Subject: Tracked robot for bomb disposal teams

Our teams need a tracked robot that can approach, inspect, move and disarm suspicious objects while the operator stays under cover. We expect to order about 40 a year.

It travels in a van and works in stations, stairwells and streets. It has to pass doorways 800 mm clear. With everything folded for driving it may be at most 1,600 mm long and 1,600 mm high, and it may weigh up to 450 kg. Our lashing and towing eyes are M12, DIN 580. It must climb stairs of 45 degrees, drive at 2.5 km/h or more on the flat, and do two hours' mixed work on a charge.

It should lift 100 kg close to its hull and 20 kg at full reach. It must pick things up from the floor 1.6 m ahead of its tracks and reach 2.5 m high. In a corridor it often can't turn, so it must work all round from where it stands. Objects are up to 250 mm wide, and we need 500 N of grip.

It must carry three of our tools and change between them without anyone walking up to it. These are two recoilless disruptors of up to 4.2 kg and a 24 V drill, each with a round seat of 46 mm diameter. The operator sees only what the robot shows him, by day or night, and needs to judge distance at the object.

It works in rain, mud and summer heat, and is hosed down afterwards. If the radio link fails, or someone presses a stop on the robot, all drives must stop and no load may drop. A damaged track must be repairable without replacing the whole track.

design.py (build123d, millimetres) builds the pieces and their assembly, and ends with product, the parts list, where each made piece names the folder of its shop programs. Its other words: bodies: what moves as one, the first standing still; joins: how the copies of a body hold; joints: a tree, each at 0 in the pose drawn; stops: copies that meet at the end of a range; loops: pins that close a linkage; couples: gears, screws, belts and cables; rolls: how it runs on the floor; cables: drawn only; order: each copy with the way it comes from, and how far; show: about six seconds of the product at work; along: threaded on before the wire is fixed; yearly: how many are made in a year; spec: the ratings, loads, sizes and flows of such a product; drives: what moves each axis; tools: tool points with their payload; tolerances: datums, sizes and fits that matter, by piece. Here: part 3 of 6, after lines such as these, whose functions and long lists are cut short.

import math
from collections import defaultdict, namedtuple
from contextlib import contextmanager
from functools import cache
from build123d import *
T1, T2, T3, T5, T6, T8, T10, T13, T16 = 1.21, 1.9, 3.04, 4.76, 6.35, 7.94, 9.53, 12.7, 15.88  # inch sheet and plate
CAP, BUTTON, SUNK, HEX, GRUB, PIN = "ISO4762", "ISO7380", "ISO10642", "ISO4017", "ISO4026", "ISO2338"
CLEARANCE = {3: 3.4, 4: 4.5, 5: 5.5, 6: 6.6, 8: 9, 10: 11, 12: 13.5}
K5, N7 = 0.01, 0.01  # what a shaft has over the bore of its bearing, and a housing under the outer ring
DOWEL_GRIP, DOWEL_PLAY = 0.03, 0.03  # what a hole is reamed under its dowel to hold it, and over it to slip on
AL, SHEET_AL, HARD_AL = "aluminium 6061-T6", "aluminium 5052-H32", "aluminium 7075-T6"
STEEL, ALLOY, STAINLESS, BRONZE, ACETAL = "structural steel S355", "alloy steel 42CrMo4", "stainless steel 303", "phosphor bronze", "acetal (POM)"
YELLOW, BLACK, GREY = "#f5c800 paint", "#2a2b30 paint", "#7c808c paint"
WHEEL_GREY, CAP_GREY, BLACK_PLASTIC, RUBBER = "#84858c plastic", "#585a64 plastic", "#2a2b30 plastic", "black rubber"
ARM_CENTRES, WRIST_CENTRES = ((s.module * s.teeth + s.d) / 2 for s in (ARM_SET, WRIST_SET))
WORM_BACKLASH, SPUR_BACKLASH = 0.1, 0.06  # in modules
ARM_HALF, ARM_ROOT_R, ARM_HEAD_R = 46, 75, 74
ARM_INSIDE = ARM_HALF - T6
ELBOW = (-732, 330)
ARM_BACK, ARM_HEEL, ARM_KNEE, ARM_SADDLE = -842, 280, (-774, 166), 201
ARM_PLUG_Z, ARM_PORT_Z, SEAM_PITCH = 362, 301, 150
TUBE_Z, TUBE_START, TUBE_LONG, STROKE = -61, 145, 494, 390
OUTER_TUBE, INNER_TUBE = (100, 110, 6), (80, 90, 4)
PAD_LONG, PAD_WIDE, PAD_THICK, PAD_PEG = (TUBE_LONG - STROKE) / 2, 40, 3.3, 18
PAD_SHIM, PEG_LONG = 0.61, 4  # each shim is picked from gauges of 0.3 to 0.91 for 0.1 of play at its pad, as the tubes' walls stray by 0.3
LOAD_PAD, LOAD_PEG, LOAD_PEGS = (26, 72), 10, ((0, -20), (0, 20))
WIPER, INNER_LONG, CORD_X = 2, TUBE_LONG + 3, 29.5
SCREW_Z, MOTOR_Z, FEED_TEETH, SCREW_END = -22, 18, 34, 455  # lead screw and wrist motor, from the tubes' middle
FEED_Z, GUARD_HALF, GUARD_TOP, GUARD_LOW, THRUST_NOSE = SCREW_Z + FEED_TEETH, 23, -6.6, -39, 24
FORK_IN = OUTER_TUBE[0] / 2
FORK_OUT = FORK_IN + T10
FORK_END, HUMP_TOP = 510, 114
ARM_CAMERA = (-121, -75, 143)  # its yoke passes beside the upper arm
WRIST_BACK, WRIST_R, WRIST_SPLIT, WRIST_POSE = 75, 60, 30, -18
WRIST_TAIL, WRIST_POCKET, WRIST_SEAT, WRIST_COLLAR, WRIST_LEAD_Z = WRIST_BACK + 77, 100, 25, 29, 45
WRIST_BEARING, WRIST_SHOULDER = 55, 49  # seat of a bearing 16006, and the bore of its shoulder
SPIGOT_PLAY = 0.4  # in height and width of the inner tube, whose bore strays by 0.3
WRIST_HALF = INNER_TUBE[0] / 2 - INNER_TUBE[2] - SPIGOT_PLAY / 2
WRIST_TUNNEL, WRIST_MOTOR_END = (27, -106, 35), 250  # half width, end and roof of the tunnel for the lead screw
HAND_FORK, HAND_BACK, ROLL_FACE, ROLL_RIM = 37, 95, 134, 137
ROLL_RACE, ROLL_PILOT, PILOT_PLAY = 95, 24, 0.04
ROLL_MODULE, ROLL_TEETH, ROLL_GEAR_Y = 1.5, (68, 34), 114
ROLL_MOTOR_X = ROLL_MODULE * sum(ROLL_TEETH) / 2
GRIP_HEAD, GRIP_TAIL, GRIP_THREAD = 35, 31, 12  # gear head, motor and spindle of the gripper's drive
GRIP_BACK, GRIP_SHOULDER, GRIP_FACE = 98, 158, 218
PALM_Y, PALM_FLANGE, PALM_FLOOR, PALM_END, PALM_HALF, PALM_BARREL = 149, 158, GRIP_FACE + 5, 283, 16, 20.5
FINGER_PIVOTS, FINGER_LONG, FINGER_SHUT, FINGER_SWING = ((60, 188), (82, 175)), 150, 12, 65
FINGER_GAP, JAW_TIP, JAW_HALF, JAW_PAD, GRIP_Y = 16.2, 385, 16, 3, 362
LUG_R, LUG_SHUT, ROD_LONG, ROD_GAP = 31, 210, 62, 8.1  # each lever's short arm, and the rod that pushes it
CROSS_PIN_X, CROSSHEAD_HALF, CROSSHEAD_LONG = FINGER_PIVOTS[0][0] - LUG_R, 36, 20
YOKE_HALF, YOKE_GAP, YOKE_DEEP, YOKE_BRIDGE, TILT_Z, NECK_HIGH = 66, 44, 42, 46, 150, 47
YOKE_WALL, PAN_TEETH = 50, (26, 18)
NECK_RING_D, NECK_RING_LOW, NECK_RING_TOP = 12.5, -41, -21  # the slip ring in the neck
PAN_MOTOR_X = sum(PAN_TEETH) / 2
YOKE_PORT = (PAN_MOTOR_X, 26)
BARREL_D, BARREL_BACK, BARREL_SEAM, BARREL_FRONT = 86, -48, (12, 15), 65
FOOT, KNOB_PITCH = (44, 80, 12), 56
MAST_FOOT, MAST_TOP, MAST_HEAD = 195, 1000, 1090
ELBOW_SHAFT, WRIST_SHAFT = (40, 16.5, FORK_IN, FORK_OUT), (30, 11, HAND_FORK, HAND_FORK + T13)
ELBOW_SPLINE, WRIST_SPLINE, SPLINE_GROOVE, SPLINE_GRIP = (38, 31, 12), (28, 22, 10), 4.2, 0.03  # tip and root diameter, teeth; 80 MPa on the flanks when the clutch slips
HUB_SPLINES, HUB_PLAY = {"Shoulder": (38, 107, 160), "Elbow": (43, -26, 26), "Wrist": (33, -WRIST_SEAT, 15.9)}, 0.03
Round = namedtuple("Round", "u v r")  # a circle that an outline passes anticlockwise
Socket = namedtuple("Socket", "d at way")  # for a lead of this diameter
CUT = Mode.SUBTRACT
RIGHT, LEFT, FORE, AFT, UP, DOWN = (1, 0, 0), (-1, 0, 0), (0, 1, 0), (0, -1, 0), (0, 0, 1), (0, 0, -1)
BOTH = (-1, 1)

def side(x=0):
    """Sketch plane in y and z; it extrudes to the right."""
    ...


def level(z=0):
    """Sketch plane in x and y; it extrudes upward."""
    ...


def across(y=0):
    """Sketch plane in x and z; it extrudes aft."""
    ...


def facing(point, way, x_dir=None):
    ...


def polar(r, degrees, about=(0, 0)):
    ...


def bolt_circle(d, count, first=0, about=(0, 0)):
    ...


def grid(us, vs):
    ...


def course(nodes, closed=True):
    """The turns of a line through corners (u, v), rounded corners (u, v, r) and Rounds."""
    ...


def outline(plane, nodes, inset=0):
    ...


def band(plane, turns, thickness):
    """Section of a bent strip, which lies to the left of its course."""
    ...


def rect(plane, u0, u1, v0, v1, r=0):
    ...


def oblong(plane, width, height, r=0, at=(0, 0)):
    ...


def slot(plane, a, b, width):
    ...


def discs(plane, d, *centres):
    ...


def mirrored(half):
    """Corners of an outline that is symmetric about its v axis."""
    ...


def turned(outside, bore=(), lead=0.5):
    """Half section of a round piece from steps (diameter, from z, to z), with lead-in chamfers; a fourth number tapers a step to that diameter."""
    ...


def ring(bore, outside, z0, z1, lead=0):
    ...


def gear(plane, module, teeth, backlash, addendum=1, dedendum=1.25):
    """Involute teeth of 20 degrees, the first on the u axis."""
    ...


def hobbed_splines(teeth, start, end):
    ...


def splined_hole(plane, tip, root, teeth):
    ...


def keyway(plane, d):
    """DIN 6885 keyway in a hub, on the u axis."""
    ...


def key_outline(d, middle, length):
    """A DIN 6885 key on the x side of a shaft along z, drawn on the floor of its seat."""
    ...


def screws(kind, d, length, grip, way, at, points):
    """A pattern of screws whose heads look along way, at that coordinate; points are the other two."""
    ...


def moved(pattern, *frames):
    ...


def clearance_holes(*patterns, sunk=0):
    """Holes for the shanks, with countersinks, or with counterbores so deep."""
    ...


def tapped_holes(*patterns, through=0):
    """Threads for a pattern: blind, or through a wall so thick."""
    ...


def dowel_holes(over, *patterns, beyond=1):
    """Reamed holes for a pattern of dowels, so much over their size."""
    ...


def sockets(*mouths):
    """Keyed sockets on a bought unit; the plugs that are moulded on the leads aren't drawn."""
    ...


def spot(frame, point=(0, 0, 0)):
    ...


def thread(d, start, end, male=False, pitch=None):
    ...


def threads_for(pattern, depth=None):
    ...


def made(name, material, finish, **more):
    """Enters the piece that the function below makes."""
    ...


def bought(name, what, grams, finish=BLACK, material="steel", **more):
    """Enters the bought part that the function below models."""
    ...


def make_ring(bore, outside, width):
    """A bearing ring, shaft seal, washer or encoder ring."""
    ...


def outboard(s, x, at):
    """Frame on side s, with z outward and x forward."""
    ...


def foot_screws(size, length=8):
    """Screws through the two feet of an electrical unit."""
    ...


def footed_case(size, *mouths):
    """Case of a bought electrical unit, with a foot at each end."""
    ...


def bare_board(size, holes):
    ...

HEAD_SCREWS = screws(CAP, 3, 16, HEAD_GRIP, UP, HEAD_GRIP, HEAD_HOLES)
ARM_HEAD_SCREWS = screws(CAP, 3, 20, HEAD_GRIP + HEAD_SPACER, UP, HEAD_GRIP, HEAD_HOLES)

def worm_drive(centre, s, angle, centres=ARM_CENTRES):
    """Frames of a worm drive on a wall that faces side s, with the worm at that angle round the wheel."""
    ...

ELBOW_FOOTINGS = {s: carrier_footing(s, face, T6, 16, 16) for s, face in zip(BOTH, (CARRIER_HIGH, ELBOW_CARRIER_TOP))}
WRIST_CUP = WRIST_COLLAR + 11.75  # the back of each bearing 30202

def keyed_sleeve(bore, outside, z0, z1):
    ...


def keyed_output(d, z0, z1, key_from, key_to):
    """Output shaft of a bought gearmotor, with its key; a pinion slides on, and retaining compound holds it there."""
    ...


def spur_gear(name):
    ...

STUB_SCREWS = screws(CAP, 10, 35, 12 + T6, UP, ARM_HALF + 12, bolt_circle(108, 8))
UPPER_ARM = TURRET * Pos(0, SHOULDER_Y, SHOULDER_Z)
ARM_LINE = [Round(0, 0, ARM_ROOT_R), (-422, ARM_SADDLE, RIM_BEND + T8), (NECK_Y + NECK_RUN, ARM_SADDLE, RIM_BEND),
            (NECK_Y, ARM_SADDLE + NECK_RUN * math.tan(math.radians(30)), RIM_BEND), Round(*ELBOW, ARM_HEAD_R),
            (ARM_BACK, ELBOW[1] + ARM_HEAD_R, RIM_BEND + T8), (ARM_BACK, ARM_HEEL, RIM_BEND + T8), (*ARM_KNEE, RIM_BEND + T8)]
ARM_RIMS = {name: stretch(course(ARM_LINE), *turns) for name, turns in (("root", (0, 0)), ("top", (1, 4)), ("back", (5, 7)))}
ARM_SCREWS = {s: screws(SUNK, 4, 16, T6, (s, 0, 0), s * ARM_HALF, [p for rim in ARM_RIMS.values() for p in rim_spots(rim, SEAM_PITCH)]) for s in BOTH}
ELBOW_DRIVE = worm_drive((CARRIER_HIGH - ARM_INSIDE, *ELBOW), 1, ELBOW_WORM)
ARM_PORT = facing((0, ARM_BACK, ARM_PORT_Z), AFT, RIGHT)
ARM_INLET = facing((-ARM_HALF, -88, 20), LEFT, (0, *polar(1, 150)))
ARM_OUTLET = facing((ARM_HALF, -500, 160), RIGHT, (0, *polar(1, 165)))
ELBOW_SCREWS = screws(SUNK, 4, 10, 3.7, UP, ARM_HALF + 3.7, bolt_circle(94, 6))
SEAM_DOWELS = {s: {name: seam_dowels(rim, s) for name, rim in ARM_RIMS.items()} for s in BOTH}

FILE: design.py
def arm_plate(s):
    # the liquid gasket on the rims, and the shims that set the elbow's bearings, aren't drawn
    wall = side(s * ARM_INSIDE)
    with BuildPart() as plate:
        extrude(outline(wall, ARM_LINE), s * T6)
        extrude(discs(wall, 60.2), s * T6, mode=CUT)
        extrude(discs(wall, 80.2, ELBOW), s * T6, mode=CUT)
        extrude(discs(Plane(ARM_INLET), 20) if s < 0 else discs(Plane(ARM_OUTLET), 16), -T6, mode=CUT)
        clearance_holes(ARM_SCREWS[s], moved(STUB_SCREWS, outboard(s, 0, (0, 0))), moved(ELBOW_FOOTINGS[s].screws, ELBOW_DRIVE.worm))
        dowel_holes(DOWEL_PLAY, *SEAM_DOWELS[s].values())
        dowel_holes(-DOWEL_GRIP, moved(ELBOW_FOOTINGS[s].dowels, ELBOW_DRIVE.worm))
        tapped_holes(moved(ELBOW_SCREWS, outboard(s, 0, ELBOW)), through=T6)
        if s < 0:
            tapped_holes(moved(ARM_HEAD_SCREWS, ELBOW_DRIVE.head), through=T6)
    return plate.part


@made("Left arm plate", AL, BLACK)
def make_left_arm_plate():
    return arm_plate(-1)


@made("Right arm plate", AL, BLACK)
def make_right_arm_plate():
    return arm_plate(1)


def arm_rim(which):
    """The three are butt-welded into one ring, dressed flush and then drilled."""
    with BuildPart() as rim:
        extrude(band(side(-ARM_INSIDE), ARM_RIMS[which], T8), 2 * ARM_INSIDE)
        tapped_holes(*ARM_SCREWS.values())
        dowel_holes(-DOWEL_GRIP, *(SEAM_DOWELS[s][which] for s in BOTH))
        if which == "back":
            extrude(discs(across(ARM_BACK), 16, (0, ARM_PLUG_Z)), -T8, mode=CUT)
            extrude(discs(Plane(ARM_PORT), 20), -T8, mode=CUT)  # the elbow's wheel is greased through it
    return rim.part


@made("Arm root rim", SHEET_AL, BLACK)
def make_arm_root_rim():
    return arm_rim("root")


@made("Arm top rim", SHEET_AL, BLACK)
def make_arm_top_rim():
    return arm_rim("top")


@made("Arm back rim", SHEET_AL, BLACK)
def make_arm_back_rim():
    return arm_rim("back")


@made("Arm hub", AL, "aluminium")
def make_arm_hub():
    with BuildPart() as hub:
        revolve(ring(80, 128, -ARM_INSIDE, ARM_INSIDE, 0.5), Axis.Z)
        tapped_holes(STUB_SCREWS, moved(STUB_SCREWS, Rot(180, 0, 0)))
    return hub.part


@made("Elbow housing", AL, BLACK)
def make_elbow_housing():  # seat for bearing 32008
    with BuildPart() as housing:
        revolve(turned([(80, ARM_HALF - 18.5, ARM_HALF), (108, ARM_HALF, ARM_HALF + 3.7)], [(68 - N7, ARM_HALF - 18.5, ARM_HALF), (58, ARM_HALF, ARM_HALF + 3.7)]), Axis.Z)
        clearance_holes(ELBOW_SCREWS)
    return housing.part


def shaft_section(d, bore, half, end, tip, hub):
    teeth, start, stop = hub
    return turned([(tip + SPLINE_GRIP, -end, -half), (d + K5, -half, start), (teeth + 2, start, stop), (d + K5, stop, half), (tip + SPLINE_GRIP, half, end)], [(bore, -end, end)])


def splined_shaft(d, bore, half, end, tip, root, teeth, hub):
    with BuildPart() as shaft:
        revolve(shaft_section(d, bore, half, end, tip, hub), Axis.Z)
        with BuildSketch(level(-end), level(half)), PolarLocations(root / 2 + SPLINE_GROOVE, teeth):
            SlotCenterToCenter(SPLINE_GROOVE, SPLINE_GROOVE - SPLINE_GRIP)
        extrude(amount=end - half, mode=CUT)
        hobbed_splines(*hub)
    return shaft.part


@made("Elbow shaft", ALLOY, "blackened steel")
def make_elbow_shaft():
    return splined_shaft(*ELBOW_SHAFT, *ELBOW_SPLINE, HUB_SPLINES["Elbow"])


# ---------------------------------------------------------------- forearm and telescope

FOREARM = UPPER_ARM * Pos(0, *ELBOW)
TUBE = Pos(0, TUBE_START, TUBE_Z)  # the tubes' rear end, on the forearm
TUBE_TOP = TUBE_Z + OUTER_TUBE[1] / 2
FORK_ROWS = (TUBE_Z - 38, TUBE_Z + 38)
FORK_SCREWS = {s: screws(BUTTON, 6, 16, T10, (s, 0, 0), s * FORK_OUT, grid((175, 280, 390, 440, 490), FORK_ROWS)) for s in BOTH}
THRUST_SCREWS = {s: screws(BUTTON, 5, 16, T10, (s, 0, 0), s * FORK_OUT, grid([TUBE_START - 5], FORK_ROWS)) for s in BOTH}
GEAR_COVER_SCREWS = screws(BUTTON, 3, 8, T2, AFT, -10 - T2, grid((-19, 19), (-40, 40)))
FEED_MOTOR, FEED_SCREW = facing((0, 10, FEED_Z), AFT, DOWN), facing((0, 0, SCREW_Z), FORE, UP)
FEED_MOTOR_SCREWS = screws(SUNK, 3, 12, 6, UP, 6, bolt_circle(28, 4, 45))
NUT_Y = 44
NUT_SCREWS = screws(SUNK, 5, 12, INNER_TUBE[2], DOWN, -INNER_TUBE[1] / 2, grid((-16, 16), (NUT_Y - 8, NUT_Y + 8)))
GUARD_LINE = course(mirrored([(GUARD_HALF + T1, GUARD_LOW), (GUARD_HALF + T1, GUARD_TOP, 2 + T1)]), closed=False)
GUARD_START, GUARD_RELIEF = 6, 1
GUARD_SCREWS = {s: screws(BUTTON, 3, 8, T1, (s, 0, 0), s * (GUARD_HALF + T1), grid([14], (SCREW_Z - 8, SCREW_Z + 6))) for s in BOTH}
WRIST_ON_TUBE = Pos(0, TUBE_LONG + WRIST_BACK, MOTOR_Z - WRIST_CENTRES)
SPIGOT_SPOTS = grid((TUBE_LONG - 66, TUBE_LONG - 10), (-29, 29))

SPIGOT_SCREWS = {s: screws(SUNK, 5, 12, INNER_TUBE[0] / 2 - WRIST_HALF, (s, 0, 0), s * INNER_TUBE[0] / 2, SPIGOT_SPOTS) for s in BOTH}
HUMP_DRIVE, HUMP_DRIVE_SIZE = Pos(-13, 174, TUBE_TOP), (66, 24, 56)
HUMP_SOCKETS = {"inlet": Socket(8, (13, -2, 56), UP), "camera": Socket(5, (-9, -2, 56), UP), "supply": Socket(6.5, (12, -12, 48), AFT), "bus": Socket(5, (-13, -12, 46), AFT), "feed": Socket(5, (-13, -12, 26), AFT)}
HOOD_SCREWS = screws(BUTTON, 4, 8, 3, UP, TUBE_TOP + 3, [(-32, 228), (32, 228)])
SHOE_SCREWS = screws(CAP, 6, 25, 75 - FORK_OUT, LEFT, -75, [(-28, 98), (15, 98)])
MOUNT_X = -125
MOUNT_SCREWS = screws(CAP, 8, 70, 122 - FORK_OUT, LEFT, -122, [(122, -46), (206, -46)])
MOUNT_KNOBS = screws(CAP, 6, 18, 0, UP, -30, [(-104, 135), (-104, 190)])
BRACE_ENDS = ((-55, 54), (86, -14))
BRACE_SCREWS = screws(SUNK, 5, 20, T13, LEFT, -FORK_OUT - T13, [(-30, 42), (74, -8)])
HARNESS_PORT = (172, 68)
FOREARM_INLET, CAMERA_OUTLET = facing((FORK_OUT, *HARNESS_PORT), RIGHT, AFT), facing((-FORK_OUT, *HARNESS_PORT), LEFT)


def pad_places(tube, axis, y, inward):
    """A pad on both side walls (axis 0), or on floor and roof (axis 1), with its pegs in that wall."""
    ways = [Vector(way) for way in ((LEFT, RIGHT), (DOWN, UP))[axis]]
    return [facing(way * (tube[axis] / 2 - inward * tube[2]) + Vector(0, y, 0), way * (1 - 2 * inward), FORE) for way in ways]


FRONT_PADS, REAR_PADS = pad_places(OUTER_TUBE, 0, TUBE_LONG - PAD_LONG / 2, True), pad_places(INNER_TUBE, 0, PAD_LONG / 2, False)
FRONT_LOAD_PADS, REAR_LOAD_PADS = pad_places(OUTER_TUBE, 1, TUBE_LONG - LOAD_PAD[0] / 2, True), pad_places(INNER_TUBE, 1, LOAD_PAD[0] / 2, False)


def peg_holes(pads, load_pads, wall):
    for at in pads:
        extrude(discs(Plane(at), PAD_PEG), -wall, mode=CUT)
    for at in load_pads:
        extrude(discs(Plane(at), LOAD_PEG, *LOAD_PEGS), -wall, mode=CUT)


def fork_plate(s):
    bottom, wall = TUBE_Z - OUTER_TUBE[1] / 2, side(s * FORK_IN)
    line = [Round(0, 0, 52), (TUBE_START - 14, bottom, 10), (FORK_END, bottom, 3), (FORK_END, TUBE_TOP, 3), (222, TUBE_TOP, 6), (188, 90, 30), (140, HUMP_TOP, 30)]
    with BuildPart() as plate:
        extrude(outline(wall, line + [(-52, HUMP_TOP, 10)] * (s < 0)), s * T10)
        extrude(splined_hole(wall, *ELBOW_SPLINE), s * T10, mode=CUT)
        extrude(discs(wall, 16 if s > 0 else 12, HARNESS_PORT), s * T10, mode=CUT)
        clearance_holes(FORK_SCREWS[s], THRUST_SCREWS[s])
        if s < 0:
            tapped_holes(SHOE_SCREWS, MOUNT_SCREWS, BRACE_SCREWS, through=T10)
    return plate.part


@made("Left forearm plate", HARD_AL, BLACK)
def make_left_forearm_plate():
    return fork_plate(-1)


@made("Right forearm plate", HARD_AL, BLACK)
def make_right_forearm_plate():
    return fork_plate(1)


def box_tube(plane, size, length):
    wide, high, wall = size
    extrude(oblong(plane, wide, high, wall), length)
    extrude(oblong(plane, wide - 2 * wall, high - 2 * wall), length, mode=CUT)


@made("Outer tube", AL, BLACK)
def make_outer_tube():
    with BuildPart() as tube:
        box_tube(across(), OUTER_TUBE, -TUBE_LONG)
        peg_holes(FRONT_PADS, FRONT_LOAD_PADS, OUTER_TUBE[2])
        extrude(discs(side(-FORK_IN), 14.5, *SPIGOT_SPOTS), 2 * FORK_IN, mode=CUT)
        for pattern in (*FORK_SCREWS.values(), HOOD_SCREWS, moved(foot_screws(HUMP_DRIVE_SIZE), HUMP_DRIVE)):
            tapped_holes(moved(pattern, TUBE.inverse()), through=OUTER_TUBE[2])
    return tube.part


@made("Inner tube", AL, "#3c3d40 anodised aluminium")
def make_inner_tube():
    with BuildPart() as tube:
        box_tube(across(), INNER_TUBE, -INNER_LONG)
        peg_holes(REAR_PADS, REAR_LOAD_PADS, INNER_TUBE[2])
        clearance_holes(NUT_SCREWS, *SPIGOT_SCREWS.values())
    return tube.part


@made("Slide pad", ACETAL, BLACK_PLASTIC)
def make_slide_pad():
    """Greased; the shim under it sets the play."""
    with BuildPart() as pad:
        extrude(oblong(level(PAD_SHIM), PAD_LONG, PAD_WIDE, 3), PAD_THICK)
        extrude(discs(level(PAD_SHIM), PAD_PEG + 0.05), -PEG_LONG)
    return pad.part


@made("Slide shim", "stainless steel 304", "stainless steel")
def make_slide_shim():
    with BuildPart() as shim:
        extrude(oblong(level(), PAD_LONG - 1, PAD_WIDE - 1, 3), PAD_SHIM)
        extrude(discs(level(), PAD_PEG + 0.4), PAD_SHIM, mode=CUT)
    return shim.part


@made("Load pad", ACETAL, BLACK_PLASTIC)
def make_load_pad():
    """As wide as the inner tube's flat, so that the 3.1 kN of 20 kg at full stroke pass straight into the side walls."""
    with BuildPart() as pad:
        extrude(oblong(level(PAD_SHIM), *LOAD_PAD, 3), PAD_THICK)
        extrude(discs(level(PAD_SHIM), LOAD_PEG + 0.05, *LOAD_PEGS), -PEG_LONG)
    return pad.part


@made("Load shim", "stainless steel 304", "stainless steel")
def make_load_shim():
    with BuildPart() as shim:
        extrude(oblong(level(), *(size - 1 for size in LOAD_PAD), 3), PAD_SHIM)
        extrude(discs(level(), LOAD_PEG + 0.4, *LOAD_PEGS), PAD_SHIM, mode=CUT)
    return shim.part


@made("Wiper", "rubber NBR", RUBBER)
def make_wiper():
    wide, high, wall = INNER_TUBE
    with BuildPart() as wiper:
        extrude(oblong(across(TUBE_LONG), *OUTER_TUBE), -WIPER)
        extrude(oblong(across(TUBE_LONG), wide - 0.4, high - 0.4, wall), -WIPER, mode=CUT)
    return wiper.part


@bought("Blanking plug", "rubber blanking plug for a hole of 14.5", 2, RUBBER, "rubber EPDM")
def make_blanking_plug():
    with BuildPart() as plug:
        revolve(turned([(14.8, -5, 0), (18, 0, 1.5)]), Axis.Z)
    return plug.part


@made("Thrust block", AL, BLACK)
def make_thrust_block():  # seats for bearings 7001
    with BuildPart() as block:
        extrude(oblong(across(), *OUTER_TUBE), 10)
        extrude(oblong(across(), 2 * GUARD_HALF, -2 * GUARD_LOW, 6), -THRUST_NOSE)
        extrude(slot(across(-10), (0, SCREW_Z), (0, FEED_Z), FEED_TEETH + 8), -14, mode=CUT)
        extrude(discs(across(10), 36.2, (0, FEED_Z)), -14, mode=CUT)
        extrude(discs(across(), 14, (0, FEED_Z)), -THRUST_NOSE, mode=CUT)
        extrude(discs(across(), 23, (0, SCREW_Z)), -THRUST_NOSE, mode=CUT)
        for y in (4, 16):
            extrude(discs(across(y), 28 - N7, (0, SCREW_Z)), -8, mode=CUT)
        for s in BOTH:
            extrude(slot(across(), (s * CORD_X, MOTOR_Z), (s * CORD_X, OUTER_TUBE[1]), 11), 7.5, mode=CUT)  # cable ways, behind the ends of both tubes
        clearance_holes(moved(FEED_MOTOR_SCREWS, FEED_MOTOR))
        tapped_holes(*(moved(pattern, TUBE.inverse()) for pattern in THRUST_SCREWS.values()))
        tapped_holes(GEAR_COVER_SCREWS, *GUARD_SCREWS.values())
    return block.part


@made("Screw guard", SHEET_AL, "aluminium")
def make_screw_guard():
    """A channel over the whole lead screw: the nut runs under it, and the spiral cords slide on its roof."""
    with BuildPart() as guard:
        extrude(band(across(SCREW_END), GUARD_LINE, T1), SCREW_END - GUARD_START)
        extrude(rect(across(THRUST_NOSE), -30, 30, GUARD_TOP - GUARD_LINE[1].r - GUARD_RELIEF, 0), THRUST_NOSE, mode=CUT)
        clearance_holes(*GUARD_SCREWS.values())
    return guard.part


@made("Gear cover", SHEET_AL, BLACK)
def make_gear_cover():
    with BuildPart() as cover:
        extrude(oblong(across(-10), 68, 92, 6), T2)
        clearance_holes(GEAR_COVER_SCREWS)
    return cover.part


def round_gearmotor(d, length, shaft, pattern, socket):
    """Case of a small planetary gearmotor, behind its face at z = 0."""
    with BuildPart() as motor:
        revolve(turned([(d - 1, -length, -0.4 * length), (d, -0.4 * length, 0)], [(0, -length, -12), (shaft + 0.1, -12, 0)], 0), Axis.Z)
        tapped_holes(pattern)
        sockets(socket)
    return motor.part


FEED_DRIVE = "servo motor 24 V 120 W 3000 rpm with planetary gear 10:1, slip clutch and multi-turn encoder, IP66"
FEED_SOCKET = Socket(5, (0, 8, -125), DOWN)
LEAD_SCREW = "lead screw Tr20x4 with bronze block nut"


@bought("Feed motor", FEED_DRIVE, 620, "#4a5560 paint", threads=threads_for(FEED_MOTOR_SCREWS))
def make_feed_motor():
    return round_gearmotor(36, 125, 8, FEED_MOTOR_SCREWS, FEED_SOCKET)


@bought("Feed motor output", FEED_DRIVE, 15, "steel")
def make_feed_motor_output():
    return keyed_output(8, -11.9, 15, 7, 14)


@made("Feed pinion", ALLOY, "steel")
def make_feed_pinion():
    return spur_gear("Feed pinion")


@made("Feed gear", ALLOY, "steel")
def make_feed_gear():
    return spur_gear("Feed gear")


@bought("Lead screw", LEAD_SCREW, 900, "steel", threads=[thread(10, (0, 0, -4.7), (0, 0, -9.5), True, 0.75)])
def make_lead_screw():
    with BuildPart() as screw:
        revolve(turned([(10, -9.5, -4.7), (12, -4.7, THRUST_NOSE), (17, THRUST_NOSE, 26), (20, 26, SCREW_END)]), Axis.Z)
        extrude(key_outline(12, -0.8, 7), 5, mode=CUT)
    return screw.part


@bought("Lead nut", LEAD_SCREW, 340, "bronze", "bronze", threads=threads_for(NUT_SCREWS))
def make_lead_nut():
    with BuildPart() as nut:
        extrude(rect(across(NUT_Y + 15), -22, 22, INNER_TUBE[2] - INNER_TUBE[1] / 2, SCREW_Z + 13.5), 30)
        extrude(discs(across(NUT_Y + 15), 20.1, (0, SCREW_Z)), 30, mode=CUT)
        tapped_holes(NUT_SCREWS)
    return nut.part


@bought("Forearm drive", "servo drive 24 V 10 A, CAN, with a 24 V outlet fused at 25 A and through ways for 12 V and video, IP66", 130, "aluminium", "aluminium")
def make_forearm_drive():
    return footed_case(HUMP_DRIVE_SIZE, *HUMP_SOCKETS.values())


@made("Forearm hood", "PA12", BLACK_PLASTIC)
def make_forearm_hood():
    half, wall = FORK_IN - 0.3, 2.5
    line = [(TUBE_START - 10, TUBE_TOP), (218, TUBE_TOP), (185, 88, 12), (TUBE_START, 112, 6), (TUBE_START - 10, 70, 12)]
    with BuildPart() as hood:
        extrude(outline(side(-half), line), 2 * half)
        extrude(rect(level(TUBE_TOP), -half, half, 214, 238), 3)
        extrude(outline(side(wall - half), [(TUBE_START - 10 + wall, TUBE_TOP), (215, TUBE_TOP), (183, 86, 9), (TUBE_START + 2, 107.5, 3), (TUBE_START - 10 + wall, 70, 9)]), 2 * (half - wall), mode=CUT)
        extrude(discs(side(-half), 17, HARNESS_PORT), 2 * half, mode=CUT)
        clearance_holes(HOOD_SCREWS)
    return hood.part


@made("Tool mount block", AL, BLACK)
def make_tool_mount_block():
    with BuildPart() as block:
        extrude(outline(side(-FORK_OUT), [(100, -102, 3), (124, -102, 3), (124, -64, 10), (232, -64, 3), (232, -30, 3), (100, -30, 3)]), MOUNT_X + T10 + FORK_OUT)
        clearance_holes(MOUNT_SCREWS)
        tapped_holes(MOUNT_KNOBS)
    return block.part


@made("Tool mount bridge", AL, GREY)
def make_tool_mount_bridge():
    with BuildPart() as bridge:
        extrude(outline(side(MOUNT_X), [(78, -106, 3), (108, -106, 3), (108, -64, 10), (220, -64, 10), (220, -100, 3), (250, -100, 3), (250, -20, 6), (78, -20, 6)]), T10)
        clearance_holes(MOUNT_SCREWS, sunk=3)
    return bridge.part


@made("Forearm brace", AL, BLACK)
def make_forearm_brace():
    with BuildPart() as brace:
        extrude(slot(side(-FORK_OUT), *BRACE_ENDS, 22), -T13)
        clearance_holes(BRACE_SCREWS)
    return brace.part


# ---------------------------------------------------------------- wrist and gripper

WRIST = FOREARM * TUBE * WRIST_ON_TUBE
HAND = WRIST * Rot(WRIST_POSE, 0, 0)
ROLL_AXIS = facing((0, 0, 0), FORE, RIGHT)  # z along the hand
WRIST_DRIVE = worm_drive((0, 0, 0), 1, 90, WRIST_CENTRES)
WRIST_HEAD = WRIST_DRIVE.wheel * Rot(0, 0, 74) * Pos(42, 0, -26)
WRIST_TOP, WRIST_CHIN = (WRIST_CENTRES - MOTOR_Z + s * (INNER_TUBE[1] / 2 - INNER_TUBE[2] - SPIGOT_PLAY / 2) for s in (1, -1))
WRIST_NOSE = [Round(0, 0, WRIST_R), (48, WRIST_TOP, 4)]
WORM_PLUG_D, WORM_PLUG_PITCH, WORM_PLUG_LONG, WORM_PLUG_RECESS = 36, 1.25, 9, (28, 2)
WRIST_LEAD_HOLE = polar(44, 128)  # for the encoder's lead, which is potted in it
WRIST_MOTOR_SCREWS = screws(CAP, 6, 20, 10, UP, WRIST_TAIL + 10, [(0, -28), (0, 28)])  # they bear the worm's thrust of 9 kN
WRIST_COVER_SCREWS = screws(SUNK, 4, 12, WRIST_HALF - WRIST_SPLIT, RIGHT, WRIST_HALF, [*(polar(WRIST_R - 5.7, a) for a in (10, 215, 290)), (30, 72), (-40, 72)])
HAND_SCREWS = screws(SUNK, 6, 25, T10, FORE, HAND_BACK + T10, grid([s * (HAND_FORK + T13 / 2) for s in BOTH], (-17, 17)))
HAND_CAMERA = (50, 47)
HAND_LINE = [Round(0, 0, 63), Round(ROLL_MOTOR_X, 0, 33), Round(*HAND_CAMERA, 16)]
LOAD_HOOK = [(-24, -68, 2), (-24, -86, 10), (33, -86, 10), (33, -48), (15, -48), (15, -73, 5), (-16, -73, 2), (-16, -68, 2)]  # for 100 kg on a 25 mm strap; it swings clear of the folded upper arm
ROLL_CASE_R = 58.3
ROLL_CASE_SCREWS = screws(CAP, 4, 40, ROLL_RIM - HAND_BACK - T10, FORE, ROLL_RIM, [polar(ROLL_CASE_R, a) for a in (65, 120, 240, 300)])
ROLL_DOWELS = screws(PIN, 5, 14, 6, FORE, HAND_BACK + T10 + 6, bolt_circle(2 * ROLL_CASE_R, 2, 90))
ROLL_MOTOR = facing((ROLL_MOTOR_X, HAND_BACK, 0), FORE, RIGHT)
ROLL_MOTOR_SCREWS = screws(SUNK, 5, 20, T10, UP, T10, bolt_circle(40, 4, 45))
HAND_DRIVE, HAND_DRIVE_SIZE = facing((-HAND_FORK - T13, 58, 0), LEFT, FORE), (66, 40, 20)
HAND_SOCKETS = {"inlet": Socket(6, (-21, -11, 12), LEFT), "camera": Socket(4, (8, -20, 12), AFT), "roll": Socket(4, (-10, 20, 12), FORE), "grip": Socket(4, (8, 20, 12), FORE)}
SLIP_RING_LEAD, SLIP_RING_DOGS, SLIP_RING_BORE, GRIP_PLUG = (0, -38), bolt_circle(64, 2), GRIP_TAIL + 0.5, (-5, 9)
RACE_SCREWS = screws(CAP, 4, 16, 10, UP, ROLL_FACE + 10, bolt_circle(83, 8, 22.5))
PALM_SCREWS = screws(CAP, 4, 35, 28, DOWN, PALM_Y - 28, bolt_circle(45, 8, 22.5))
GRIP_MOTOR = ROLL_AXIS * Pos(0, 0, GRIP_FACE)
GRIP_MOTOR_SCREWS = screws(SUNK, 3, 10, 5, UP, 5, [(-12.5, 0), (12.5, 0)])  # they bear only its torque
LUGS = [polar(LUG_R, LUG_SHUT - swing, FINGER_PIVOTS[0]) for swing in (0, FINGER_SWING)]  # shut and open
ROD_LEANS = [math.degrees(math.asin((x - CROSS_PIN_X) / ROD_LONG)) for x, _ in LUGS]
CROSSHEAD_Y, CROSSHEAD_OPEN = (polar(ROD_LONG, 90 + lean, lug)[1] for lean, lug in zip(ROD_LEANS, LUGS))
GRIP_STROKE, SPINDLE_LONG = CROSSHEAD_OPEN - CROSSHEAD_Y, 59
KNUCKLES = [polar(FINGER_LONG, 90 + FINGER_SHUT, pivot) for pivot in FINGER_PIVOTS]


@made("Wrist housing", AL, BLACK, threads=[thread(WORM_PLUG_D, (0, WRIST_CUP, WRIST_CENTRES), (0, WRIST_CUP + WORM_PLUG_LONG, WRIST_CENTRES), pitch=WORM_PLUG_PITCH)])
def make_wrist_housing():
    """Seats for bearings 16006 and 30202; its tail is a spigot 80 deep in the inner tube, bedded in liquid shim."""
    worm, (half, end, roof) = Plane(WRIST_DRIVE.worm), WRIST_TUNNEL
    with BuildPart() as housing:
        extrude(outline(side(-WRIST_HALF), [*WRIST_NOSE, (-WRIST_TAIL, WRIST_TOP), (-WRIST_TAIL, WRIST_CHIN), (-WRIST_R - 1, WRIST_CHIN, 8.5)]), 2 * WRIST_HALF)
        extrude(rect(side(WRIST_SPLIT), -WRIST_R - 1, 70, -70, 90), 10, mode=CUT)
        extrude(discs(side(-26), WRIST_POCKET), 60, mode=CUT)
        extrude(discs(side(-WRIST_SEAT), WRIST_BEARING - N7), -9, mode=CUT)
        extrude(discs(side(-WRIST_HALF), WRIST_SHOULDER), 10, mode=CUT)
        extrude(slot(side(-WRIST_HALF), (-WRIST_TAIL - 5, WRIST_LEAD_Z), (-50, WRIST_LEAD_Z), 6.6), 6.6, mode=CUT)  # cable way
        extrude(slot(side(-WRIST_HALF), (-WRIST_TAIL - 5, WRIST_LEAD_HOLE[1]), WRIST_LEAD_HOLE, 5.5), 3.6, mode=CUT)
        extrude(discs(side(-WRIST_HALF), 10, WRIST_LEAD_HOLE), 12, mode=CUT)
        extrude(rect(level(roof), -half, half, -WRIST_TAIL - 10, end, 7), WRIST_CHIN - roof, mode=CUT)
        for d, start, stop in ((WORM_PLUG_D + 2, -WRIST_R, -WRIST_CUP - WORM_PLUG_LONG), (WORM_PLUG_D, -WRIST_R, -WRIST_CUP), (35 - N7, -WRIST_CUP, 48), (42.2, 48, WRIST_TAIL)):
            extrude(discs(worm.offset(start), d), stop - start, mode=CUT)
        tapped_holes(WRIST_COVER_SCREWS, moved(WRIST_MOTOR_SCREWS, WRIST_DRIVE.worm), moved(HEAD_SCREWS, WRIST_HEAD),
                     *(moved(pattern, WRIST_ON_TUBE.inverse()) for pattern in SPIGOT_SCREWS.values()))
    return housing.part


def worm_plug_section():
    return turned([(34.2, 0, 2), (WORM_PLUG_D, 2, WORM_PLUG_LONG)])


@made("Worm plug", STAINLESS, "stainless steel", threads=[thread(WORM_PLUG_D, (0, 0, 2), (0, 0, WORM_PLUG_LONG), True, WORM_PLUG_PITCH)])
def make_worm_plug():
    """Closes the bore of the wrist's worm, and sets the play of its taper rollers; thread locker holds and seals it."""
    with BuildPart() as plug:
        revolve(worm_plug_section(), Axis.Z)
        extrude(discs(level(), WORM_PLUG_RECESS[0]), WORM_PLUG_RECESS[1], mode=CUT)
        extrude(discs(level(WORM_PLUG_LONG), 4, *bolt_circle(20, 2)), -3.5, mode=CUT)  # for a pin spanner
    return plug.part


@made("Wrist cover", AL, BLACK)
def make_wrist_cover():
    with BuildPart() as cover:
        extrude(outline(side(WRIST_SPLIT), [*WRIST_NOSE, (-WRIST_R, WRIST_TOP, 2)]), WRIST_HALF - WRIST_SPLIT)
        extrude(discs(side(WRIST_SEAT), WRIST_POCKET - 0.1), WRIST_SPLIT - WRIST_SEAT)
        extrude(discs(side(WRIST_SEAT), WRIST_BEARING - N7), 9, mode=CUT)
        extrude(discs(side(WRIST_SEAT), WRIST_SHOULDER), 12, mode=CUT)
        clearance_holes(WRIST_COVER_SCREWS)
    return cover.part


@made("Wrist shaft", ALLOY, "blackened steel")
def make_wrist_shaft():
    return splined_shaft(*WRIST_SHAFT, *WRIST_SPLINE, HUB_SPLINES["Wrist"])


WRIST_MOTOR = "servo motor 24 V 300 W 5000 rpm with high-torque planetary gear 55:1, brake, encoder and built-in CAN drive, IP66"  # 25 N m, which gives 320 at the wheel up to a friction of 0.16
ROLL_DRIVE = "servo motor 24 V 70 W 3000 rpm with planetary gear 200:1 of 30 N m, slip clutch, brake and encoder, IP66"
GRIP_DRIVE = "servo motor 24 V 80 W 6000 rpm with planetary gear 79:1, lead screw M12, thrust bearing and encoder, IP66"  # 8 N m, which gives 7.7 kN at a friction of 0.12
ROLL_BEARING = "sealed crossed roller bearing CRBF 3515 A, 35x95x15, plain holes in both rings"
SLIP_RING = "pancake slip ring 6 ways 5 A with angle sensor, bore 31.5"
WRIST_SOCKETS = {name: Socket(6, (*at, WRIST_MOTOR_END), UP) for name, at in zip(("hand", "supply", "bus"), bolt_circle(22, 3, 30))}
ROLL_SOCKET = Socket(4, (0, 0, -150), DOWN)


@bought("Wrist motor", WRIST_MOTOR, 1450, "#4a5560 paint")
def make_wrist_motor():
    with BuildPart() as motor:
        revolve(turned([(34.96, WRIST_CUP, 48.5), (42, 48.5, WRIST_TAIL - 4), (40, WRIST_TAIL - 4, WRIST_MOTOR_END)]), Axis.Z)
        extrude(oblong(level(WRIST_TAIL), 16, 70, 5), 10)
        extrude(discs(level(WRIST_CUP), 25), 30, mode=CUT)
        clearance_holes(WRIST_MOTOR_SCREWS)
        sockets(*WRIST_SOCKETS.values())
    return motor.part


@bought("Wrist motor output", WRIST_MOTOR, 70, "steel")
def make_wrist_motor_output():
    return keyed_sleeve(14, 24.8, 45, WRIST_CUP + 29.9)


@bought("Hand drive", "sealed two-axis servo drive 24 V 2 x 5 A with brake output, CAN, and through ways for 12 V and video", 70, BLACK, "aluminium")
def make_hand_drive():
    return footed_case(HAND_DRIVE_SIZE, *HAND_SOCKETS.values())


@made("Hand fork", HARD_AL, BLACK)
def make_hand_fork():
    with BuildPart() as fork:
        extrude(outline(side(HAND_FORK), [Round(0, 0, 27), (HAND_BACK, -27), (HAND_BACK, 27)]), T13)
        extrude(splined_hole(side(HAND_FORK), *WRIST_SPLINE), T13, mode=CUT)
        tapped_holes(HAND_SCREWS, moved(foot_screws(HAND_DRIVE_SIZE, 12), Rot(0, 180, 0) * HAND_DRIVE))
    return fork.part


@made("Hand plate", AL, BLACK)
def make_hand_plate():
    """The seats of slip ring and motor and the roll housing's dowel holes are bored in one set-up."""
    with BuildPart() as plate:
        extrude(outline(across(HAND_BACK), HAND_LINE), -T10)
        extrude(outline(across(HAND_BACK), LOAD_HOOK), -T10)  # its edges are dressed round for a strap, which isn't drawn
        extrude(discs(across(HAND_BACK), 50), -T10, mode=CUT)
        extrude(discs(across(HAND_BACK), ROLL_PILOT, (ROLL_MOTOR_X, 0)), -T10, mode=CUT)
        dowel_holes(-DOWEL_GRIP, ROLL_DOWELS, beyond=T10)
        extrude(discs(across(HAND_BACK), 9, HAND_CAMERA, SLIP_RING_LEAD), -T10, mode=CUT)
        clearance_holes(HAND_SCREWS, moved(ROLL_MOTOR_SCREWS, ROLL_MOTOR))
        tapped_holes(ROLL_CASE_SCREWS, through=T10)
    return plate.part


@made("Roll housing", AL, BLACK)
def make_roll_housing():
    """Two dowels place it on the hand plate, and its recess centres the roll bearing."""
    back, front = across(HAND_BACK + T10), across(ROLL_RIM)
    deep = HAND_BACK + T10 - ROLL_RIM
    with BuildPart() as housing:
        extrude(outline(back, HAND_LINE), deep)
        extrude(discs(back, 107), deep + 10, mode=CUT)
        extrude(discs(back, 57, (ROLL_MOTOR_X, 0)), deep + 10, mode=CUT)
        extrude(discs(back, 62), deep, mode=CUT)
        extrude(discs(back, 9, HAND_CAMERA), deep, mode=CUT)
        extrude(discs(front, ROLL_RACE + PILOT_PLAY / 2), ROLL_RIM - ROLL_FACE, mode=CUT)
        extrude(discs(front, 22, HAND_CAMERA), 20, mode=CUT)
        dowel_holes(DOWEL_PLAY, ROLL_DOWELS)
        clearance_holes(ROLL_CASE_SCREWS)
        tapped_holes(moved(RACE_SCREWS, ROLL_AXIS), through=7)
    return housing.part


@bought("Roll motor", ROLL_DRIVE, 1350, BLACK, threads=threads_for(ROLL_MOTOR_SCREWS))
def make_roll_motor():
    with BuildPart() as motor:
        add(round_gearmotor(52, 150, 14, ROLL_MOTOR_SCREWS, ROLL_SOCKET))
        revolve(ring(14.1, ROLL_PILOT - PILOT_PLAY, 0, 3), Axis.Z)
    return motor.part


@bought("Roll motor output", ROLL_DRIVE, 50, "steel")
def make_roll_motor_output():
    return keyed_output(14, -11.9, 31, 16, 30.5)


@made("Roll pinion", ALLOY, "steel")
def make_roll_pinion():
    return spur_gear("Roll pinion")


@made("Roll gear", ALLOY, "steel")
def make_roll_gear():
    """Its sleeve centres it and the palm in the bearing, and backs the grip motor's gear head."""
    with BuildPart() as wheel:
        extrude(gear(level(ROLL_GEAR_Y), ROLL_MODULE, ROLL_TEETH[0], SPUR_BACKLASH * ROLL_MODULE), 12)
        extrude(discs(level(ROLL_GEAR_Y), 55), ROLL_FACE - ROLL_GEAR_Y)
        extrude(discs(level(ROLL_FACE), GRIP_HEAD - PILOT_PLAY / 2), GRIP_SHOULDER - ROLL_FACE)
        extrude(discs(level(ROLL_GEAR_Y), GRIP_TAIL), GRIP_SHOULDER - ROLL_GEAR_Y, mode=CUT)
        extrude(discs(level(ROLL_GEAR_Y), 4.1, *SLIP_RING_DOGS), 12, mode=CUT)
        clearance_holes(PALM_SCREWS, sunk=7)
    return wheel.part


@bought("Roll bearing outer", ROLL_BEARING, 430, "blackened steel")
def make_roll_bearing_outer():
    with BuildPart() as race:
        revolve(ring(59.2, ROLL_RACE, ROLL_FACE, PALM_Y, 0.6), Axis.Z)
        clearance_holes(RACE_SCREWS, sunk=5)
    return race.part


@bought("Roll bearing inner", ROLL_BEARING, 190, "steel")
def make_roll_bearing_inner():
    with BuildPart() as race:
        revolve(ring(35, 59, ROLL_FACE, PALM_Y, 0.6), Axis.Z)
        clearance_holes(PALM_SCREWS)
    return race.part


@bought("Slip ring stator", SLIP_RING, 30, BLACK_PLASTIC, "PA6")
def make_slip_ring_stator():
    with BuildPart() as stator:
        revolve(turned([(50 - PILOT_PLAY, GRIP_BACK, HAND_BACK + T10), (86, HAND_BACK + T10, 109)], [(42.2, GRIP_BACK, 109)], 0), Axis.Z)
    return stator.part


@bought("Slip ring rotor", SLIP_RING, 30, "green plastic", "FR4")
def make_slip_ring_rotor():
    """Two dogs in the roll gear turn it; its sleeve ends flush with the hand plate, where its lead plugs into the grip motor."""
    with BuildPart() as rotor:
        revolve(turned([(42, HAND_BACK, 109.1), (72, 109.1, ROLL_GEAR_Y)], [(SLIP_RING_BORE, HAND_BACK, ROLL_GEAR_Y)], 0), Axis.Z)
        extrude(discs(level(ROLL_GEAR_Y), 4, *SLIP_RING_DOGS), 5)
    return rotor.part


@bought("Grip motor", GRIP_DRIVE, 620, "#4a5560 paint", threads=threads_for(GRIP_MOTOR_SCREWS))
def make_grip_motor():
    """Motor and encoder take 60 of its length, gear and thrust bearing another 60; these are shut in between palm and roll gear, which take the spindle's thrust."""
    back, shoulder = GRIP_BACK - GRIP_FACE, GRIP_SHOULDER - GRIP_FACE
    with BuildPart() as motor:
        revolve(turned([(GRIP_TAIL - PILOT_PLAY, back, shoulder), (GRIP_HEAD - PILOT_PLAY, shoulder, 0)], [(0, back, -12), (GRIP_THREAD + 0.1, -12, 0)], 0.3), Axis.Z)
        extrude(oblong(level(back), 6, 4, at=(GRIP_PLUG[0], GRIP_PLUG[1] + 2)), HAND_BACK - GRIP_BACK)  # its connector
        tapped_holes(GRIP_MOTOR_SCREWS)
    return motor.part


@bought("Grip spindle", GRIP_DRIVE, 55, "steel", threads=[thread(GRIP_THREAD, (0, 0, 2), (0, 0, SPINDLE_LONG), True)])
def make_grip_spindle():
    with BuildPart() as spindle:
        revolve(turned([(GRIP_THREAD, -11.9, SPINDLE_LONG)]), Axis.Z)
    return spindle.part


@made("Palm", HARD_AL, BLACK)
def make_palm():
    """A flange, a barrel round the grip motor's gear head, and two cheeks with the fingers between them and the crosshead in their window."""
    axis, under, window = Plane(ROLL_AXIS).offset(PALM_Y), level(-PALM_HALF), CROSSHEAD_HALF + 0.2
    with BuildPart() as palm:
        extrude(outline(under, mirrored([(62, PALM_Y + 4, 5), (93, 170, 6), (93, 184, 6), (45, 228, 10), (45, PALM_END, 6)])), 2 * PALM_HALF)
        extrude(discs(axis, 58), PALM_FLANGE - PALM_Y)
        extrude(rect(level(), -25, 25, PALM_FLANGE, PALM_FLOOR), PALM_BARREL, both=True)
        extrude(rect(level(), -95, 95, PALM_FLOOR, PALM_END), FINGER_GAP / 2, both=True, mode=CUT)
        for s in BOTH:
            extrude(rect(side(s * PALM_BARREL), PALM_FLANGE, PALM_END, -FINGER_GAP / 2, FINGER_GAP / 2, 7), s * 80, mode=CUT)
        extrude(rect(under, -window, window, PALM_FLOOR, CROSSHEAD_OPEN + CROSSHEAD_LONG / 2, 5), 2 * PALM_HALF, mode=CUT)
        extrude(discs(axis, GRIP_HEAD), GRIP_FACE - PALM_Y, mode=CUT)
        extrude(discs(axis, GRIP_THREAD + 2), PALM_FLOOR - PALM_Y, mode=CUT)
        extrude(discs(under, 8 - DOWEL_GRIP, *mirrored(list(FINGER_PIVOTS))), 2 * PALM_HALF, mode=CUT)
        clearance_holes(moved(GRIP_MOTOR_SCREWS, GRIP_MOTOR))
        tapped_holes(moved(PALM_SCREWS, ROLL_AXIS))
    return palm.part


CROSSHEAD_FORK, LEVER_FORK = CROSS_PIN_X - 9, 17  # where the slots for the rods begin


@made("Crosshead", BRONZE, "bronze")
def make_crosshead():
    front = across(CROSSHEAD_LONG / 2)
    with BuildPart() as head:
        extrude(oblong(level(-PALM_HALF), 2 * CROSSHEAD_HALF, CROSSHEAD_LONG, 5.5), 2 * PALM_HALF)
        for s in BOTH:
            extrude(oblong(side(s * CROSSHEAD_FORK), CROSSHEAD_LONG, ROD_GAP), s * CROSSHEAD_HALF, mode=CUT)
        extrude(discs(front, GRIP_THREAD), CROSSHEAD_LONG, mode=CUT)
        extrude(discs(front, 7, *(tuple(spot(at)[:2]) for at in GRIP_MOTOR_SCREWS.places)), CROSSHEAD_LONG, mode=CUT)  # the motor's screws go in through these
        extrude(discs(level(-PALM_HALF), 8 - DOWEL_GRIP, (-CROSS_PIN_X, 0), (CROSS_PIN_X, 0)), 2 * PALM_HALF, mode=CUT)
    return head.part


@made("Finger rod", BRONZE, "bronze")
def make_finger_rod():
    """Its eyes bear on their dowels with 54 MPa at the rated grip."""
    with BuildPart() as rod:
        extrude(slot(level(), (0, 0), (0, ROD_LONG), 16), T8 / 2, both=True)
        extrude(discs(level(), 8 + DOWEL_PLAY, (0, 0), (0, ROD_LONG)), T8 / 2, both=True, mode=CUT)
    return rod.part


LEVER_LUG = polar(LUG_R, LUG_SHUT - FINGER_SHUT)


@made("Finger lever", HARD_AL, BLACK)
def make_finger_lever():
    under = level(-T16 / 2)
    with BuildPart() as lever:
        extrude(outline(under, [Round(0, FINGER_LONG, 8), (-12, 9, 20), Round(*LEVER_LUG, 8), Round(-2, -3, 12)]), T16)
        extrude(discs(under, 8 + DOWEL_PLAY, (0, 0), (0, FINGER_LONG)), T16, mode=CUT)
        extrude(discs(under, 8 - DOWEL_GRIP, LEVER_LUG), T16, mode=CUT)
        extrude(oblong(side(-LEVER_FORK), 80, ROD_GAP), -LUG_R, mode=CUT)
    return lever.part


@made("Finger link", HARD_AL, BLACK)
def make_finger_link():
    with BuildPart() as link:
        extrude(slot(level(-T16 / 2), (0, 0), (0, FINGER_LONG), 16), T16)
        extrude(discs(level(-T16 / 2), 8.03, (0, 0), (0, FINGER_LONG)), T16, mode=CUT)
    return link.part


JAW_THROAT = KNUCKLES[0][1] + 11


@made("Jaw", HARD_AL, BLACK)
def make_jaw():
    with BuildPart() as jaw:
        extrude(outline(level(-JAW_HALF), [Round(*KNUCKLES[1], 10), (50, 354, 10), (14, JAW_TIP, 4), (JAW_PAD, JAW_TIP), (JAW_PAD, 326, 3)]), 2 * JAW_HALF)
        extrude(rect(level(-FINGER_GAP / 2), 0, 70, 290, JAW_THROAT), FINGER_GAP, mode=CUT)
        extrude(discs(level(-JAW_HALF), 8 - DOWEL_GRIP, *KNUCKLES), 2 * JAW_HALF, mode=CUT)
    return jaw.part


@made("Jaw pad", "rubber NBR", RUBBER)
def make_jaw_pad():
    with BuildPart() as pad:
        extrude(rect(side(), JAW_TIP - 45, JAW_TIP, -JAW_HALF, JAW_HALF, 3), JAW_PAD)
    return pad.part


# ---------------------------------------------------------------- pan-tilt camera head: z from the yoke's underside

NECK_SCREWS = screws(SUNK, 4, 20, FOOT[2], DOWN, -NECK_HIGH - FOOT[2], bolt_circle(30, 3, 90))
KNOB_SCREWS = screws(CAP, 6, 18, 6, LEFT, -FOOT[0] / 2 - 6, [(s * KNOB_PITCH / 2, -NECK_HIGH - FOOT[2] / 2) for s in BOTH])
YOKE_SCREWS = screws(BUTTON, 3, 10, 4, DOWN, 0, grid((-56, 56), (-18, 18)))

LEG_SCREWS = screws(BUTTON, 3, 6, T2, RIGHT, YOKE_HALF + T2, [(0, 16), (-18, TILT_Z - 10), (18, TILT_Z - 10)])
HEAD_MOTOR_SCREWS = screws(CAP, 3, 16, 11.5, DOWN, -11.5, [(16, -8), (16, 8)])
PAN_MOTOR, TILT_MOTOR = facing((PAN_MOTOR_X, 0, 26), DOWN, RIGHT), facing((YOKE_WALL, 0, TILT_Z), LEFT, DOWN)
PAN_MOTOR_SCREWS = screws(CAP, 3, 20, 15, UP, 0, [(16, -8), (16, 8)])
HEAD_BOARD, HEAD_BOARD_SIZE, HEAD_BOARD_HOLES = facing((-YOKE_WALL, 0, 92), LEFT, UP), (84, 28), [(-38, 0), (38, 0)]
BARREL_SCREWS = screws(CAP, 3, 12, 5, DOWN, BARREL_BACK - 5, bolt_circle(76, 3, 30))
MODULE_SCREWS = screws(CAP, 3, 8, 3, UP, BARREL_BACK + 7, [(-27, 0), (27, 0)])
TWIN_LAMP_SCREWS = screws(CAP, 3, 12, 6, FORE, BARREL_D / 2 + 6, [(0, 30), (0, 50)])
LEG_LINE = [(YOKE_DEEP / 2, 4), Round(0, TILT_Z, YOKE_DEEP / 2), (-YOKE_DEEP / 2, 4)]
HALF_TURN = Rot(0, 0, 180)


@made("Camera foot", AL, BLACK)
def make_camera_foot():
    with BuildPart() as foot:
        extrude(oblong(level(-NECK_HIGH), *FOOT[:2], 4), -FOOT[2])
        extrude(discs(level(-NECK_HIGH), 11), -FOOT[2], mode=CUT)
        clearance_holes(NECK_SCREWS)
        tapped_holes(KNOB_SCREWS)
    return foot.part


def neck_section():
    return turned([(48, -NECK_HIGH, -18), (17.5, -18, -17), (15 + K5, -17, 3.8), (12.03, 3.8, 17)], [(8.5, -NECK_HIGH, 17)], 0.3)


@made("Camera neck", AL, BLACK)
def make_camera_neck():
    with BuildPart() as neck:
        revolve(neck_section(), Axis.Z)
        extrude(discs(level(NECK_RING_TOP), NECK_RING_D), -NECK_HIGH, mode=CUT)
        tapped_holes(NECK_SCREWS)
    return neck.part


NECK_RING = "capsule slip ring 12.4 mm with leads, 12 ways 2 A"


@bought("Neck slip ring stator", NECK_RING, 5, BLACK_PLASTIC, "PA6")
def make_neck_slip_ring_stator():
    low, top = NECK_RING_LOW, NECK_RING_TOP
    with BuildPart() as case:
        revolve(turned([(NECK_RING_D - 0.1, low, top)], [(0, low, low + 2), (7.1, low + 2, top - 2), (5.1, top - 2, top)], 0), Axis.Z)
    return case.part


@bought("Neck slip ring rotor", NECK_RING, 2, BLACK_PLASTIC, "PA6")
def make_neck_slip_ring_rotor():
    with BuildPart() as core:
        revolve(turned([(7, NECK_RING_LOW + 2.1, NECK_RING_TOP - 2.1), (5, NECK_RING_TOP - 2.1, NECK_RING_TOP + 3)], lead=0), Axis.Z)
    return core.part


@made("Pan gear", "brass C360", "brass")
def make_pan_gear():
    with BuildPart() as wheel:
        extrude(gear(level(9), 1, PAN_TEETH[0], SPUR_BACKLASH), 8)
        extrude(discs(level(4), 17.5), 5)
        extrude(discs(level(4), 12), 13, mode=CUT)
    return wheel.part


@made("Pan pinion", ALLOY, "steel")
def make_pan_pinion():
    return spur_gear("Pan pinion")


@made("Yoke base", AL, BLACK)
def make_yoke_base():
    """Seats for two bearings 6802."""
    with BuildPart() as base:
        extrude(oblong(level(), 2 * YOKE_HALF, YOKE_DEEP, 3), 4)
        extrude(discs(level(4), 52), -21)
        extrude(discs(level(4), 21), -21, mode=CUT)
        for z in (-17, -1):
            extrude(discs(level(z), 24 - N7), 5, mode=CUT)
        clearance_holes(YOKE_SCREWS)
    return base.part


@made("Yoke", AL, BLACK)
def make_yoke():
    with BuildPart() as yoke:
        extrude(outline(side(-YOKE_HALF), LEG_LINE), 2 * YOKE_HALF)
        extrude(rect(across(YOKE_DEEP / 2), -YOKE_GAP, YOKE_GAP, YOKE_BRIDGE, 200, 7), YOKE_DEEP, mode=CUT)
        extrude(oblong(level(4), 122, 30, 5), 37, mode=CUT)
        extrude(discs(side(-YOKE_HALF), 18, (0, TILT_Z)), 2 * YOKE_HALF, mode=CUT)
        extrude(discs(across(), 20, YOKE_PORT), YOKE_DEEP / 2, mode=CUT)  # the pan gears are greased through it
        for s in BOTH:
            extrude(outline(side(s * YOKE_WALL), [(15, 26, 5), Round(0, TILT_Z, 15), (-15, 26, 5)]), s * 20, mode=CUT)
            extrude(discs(side(s * YOKE_WALL), 21 - N7, (0, TILT_Z)), -s * 5, mode=CUT)  # seat for bearing 6801
        tapped_holes(YOKE_SCREWS, LEG_SCREWS, moved(LEG_SCREWS, HALF_TURN))
        tapped_holes(moved(HEAD_MOTOR_SCREWS, TILT_MOTOR), moved(PAN_MOTOR_SCREWS, PAN_MOTOR), through=7)
        extrude(discs(Plane(HEAD_BOARD), 3, *HEAD_BOARD_HOLES), -7, mode=CUT)
    return yoke.part


@bought("Port screw", "flat blanking screw M20x1.5 with sealing lip", 3, BLACK_PLASTIC, "PA6", threads=[thread(20, (0, 0, 0), (0, 0, -6), True)])
def make_port_screw():
    with BuildPart() as screw:
        revolve(turned([(20, -6, 0), (27, 0, 3)]), Axis.Z)
        extrude(oblong(level(3), 14, 1.6), -1.5, mode=CUT)
    return screw.part


@made("Leg cover", SHEET_AL, BLACK)
def make_leg_cover():
    with BuildPart() as cover:
        extrude(outline(side(YOKE_HALF), LEG_LINE), T2)
        clearance_holes(LEG_SCREWS)
    return cover.part


HEAD_MOTOR = "DC motor 12 V 5 W with flat worm gear 500:1, friction clutch and magnetic angle sensor"


@bought("Head motor", HEAD_MOTOR, 70, "#4a5560 paint")
def make_head_motor():
    with BuildPart() as motor:
        extrude(outline(level(), [Round(0, 0, 13), (35, -13, 4), (35, 13, 4)]), -15)
        extrude(discs(level(), 6.1), -10, mode=CUT)
        extrude(discs(level(-5), 12.1), -5, mode=CUT)
        extrude(discs(level(), 18), -1, mode=CUT)
        clearance_holes(HEAD_MOTOR_SCREWS, sunk=3.5)
    return motor.part


@bought("Head motor output", HEAD_MOTOR, 6, "steel")
def make_head_motor_output():
    with BuildPart() as shaft:
        add(keyed_output(6, -9, 16, 8, 15))
        extrude(discs(level(-5.05), 12), -4.9)
    return shaft.part


@made("Head board", "FR4", "green plastic")
def make_head_board():
    return bare_board(HEAD_BOARD_SIZE, HEAD_BOARD_HOLES)


@made("Trunnion", STAINLESS, "stainless steel")
def make_trunnion():
    with BuildPart() as pin:
        revolve(turned([(12 + K5, 0, 5.5), (12 + K5, 5.5, 6.5, 11.04), (11.04, 6.5, 16)], [(6, 0, 16)], 0.3), Axis.Z)
        extrude(keyway(level(), 6), 16, mode=CUT)
    return pin.part


@bought("Cable bush", "nylon cable bush 4.4x6x16", 0.3, "white plastic", "PA6")
def make_cable_bush():
    return make_ring(4.4, 6.08, 16)


def camera_barrel(lamps):
    """z is the line of sight, y is up."""
    with BuildPart() as barrel:
        revolve(turned([(BARREL_D, BARREL_BACK, BARREL_SEAM[0]), (BARREL_D - 1, *BARREL_SEAM), (BARREL_D, BARREL_SEAM[1], BARREL_FRONT - 6), (BARREL_D, BARREL_FRONT - 6, BARREL_FRONT, BARREL_D - 8)],
                       [(68, BARREL_BACK, BARREL_FRONT - 18), (56, BARREL_FRONT - 18, BARREL_FRONT - 12), (66, BARREL_FRONT - 12, BARREL_FRONT)]), Axis.Z)
        extrude(discs(side(-BARREL_D / 2), 11), BARREL_D, mode=CUT)
        if lamps:
            extrude(discs(across(BARREL_D / 2), 5, (0, 40)), 12, mode=CUT)  # for the lamp's lead
            tapped_holes(TWIN_LAMP_SCREWS, through=12)
        tapped_holes(BARREL_SCREWS)
    return barrel.part


@made("Camera barrel", AL, BLACK)
def make_camera_barrel():
    return camera_barrel(lamps=False)


@made("Mast camera barrel", AL, BLACK)
def make_mast_camera_barrel():
    return camera_barrel(lamps=True)


@made("Camera cap", AL, "#4b4d57 paint")
def make_camera_cap():
    # the liquid gasket under this cap, the twin lamp and the yoke's base and covers isn't drawn
    with BuildPart() as cap:
        revolve(turned([(38, BARREL_BACK - 22, BARREL_BACK - 16, 68), (68, BARREL_BACK - 16, BARREL_BACK - 8, BARREL_D), (BARREL_D, BARREL_BACK - 8, BARREL_BACK), (67.9, BARREL_BACK, BARREL_BACK + 4)]), Axis.Z)
        clearance_holes(BARREL_SCREWS, sunk=12)
        tapped_holes(MODULE_SCREWS)
    return cap.part


@bought("Camera window", "glass window 65.8 x 3", 25, "clear", "glass")
def make_camera_window():
    with BuildPart() as window:
        extrude(discs(level(BARREL_FRONT - 12), 65.8), 3)
    return window.part


@bought("Zoom camera", "zoom block camera 12 V 4 W with rear flange", 210, BLACK_PLASTIC, "aluminium")
def make_zoom_camera():
    with BuildPart() as camera:
        extrude(oblong(level(BARREL_BACK + 4), 42, 46, 4), 66)
        extrude(discs(level(BARREL_BACK + 70), 40), 26)
        extrude(slot(level(BARREL_BACK + 4), (-27, 0), (27, 0), 10), 3)
        clearance_holes(MODULE_SCREWS)
    return camera.part


@bought("Twin lamp", "twin LED spotlight 12 V 6 W with enable input and saddle", 160, "#4b4d57 paint", "aluminium")
def make_twin_lamp():
    lamps = [(s * 22, 62) for s in BOTH]
    with BuildPart() as lamp:
        extrude(rect(level(22), -24, 24, 34, BARREL_D / 2 + 6), 36)
        extrude(discs(level(20), 34, *lamps), 66)
        extrude(discs(level(20), BARREL_D), 40, mode=CUT)
        extrude(discs(level(83), 28, *lamps), 3, mode=CUT)
        extrude(discs(level(20), 5, *[(x + s * 6, y) for x, y in lamps for s in BOTH]), 3, mode=CUT)
        extrude(discs(across(50), CLEARANCE[3], (0, 30), (0, 50)), 10, mode=CUT)
    return lamp.part


@bought("Head plug", "blind-mate plug, 6 pins 3 A", 4, BLACK_PLASTIC, "PA6")
def make_head_plug():
    with BuildPart() as plug:
        revolve(turned([(8, -6, 0), (10.9, 0, FOOT[2] - 1)]), Axis.Z)
    return plug.part


@bought("Head socket", "blind-mate socket, 6 pins 3 A", 5, BLACK_PLASTIC, "PA6")
def make_head_socket():
    with BuildPart() as socket:
        revolve(turned([(17.9, -11, 0)], [(0, -11, -6), (8.3, -6, 0)]), Axis.Z)
    return socket.part


def camera_shoe(head):
    """Cuts the channel that takes a camera's foot, with its cable hole and the holes of its thumb screws."""
    top = Plane(head).offset(-NECK_HIGH)
    extrude(oblong(top, FOOT[0] + 0.2, 2 * FOOT[1], at=(0.1, 0)), -FOOT[2], mode=CUT)
    extrude(discs(top, 18), -66, mode=CUT)
    clearance_holes(moved(KNOB_SCREWS, head))


ARM_HEAD, MAST_CAMERA = Pos(*ARM_CAMERA) * Pos(0, 0, NECK_HIGH), Pos(0, 0, MAST_HEAD + NECK_HIGH)
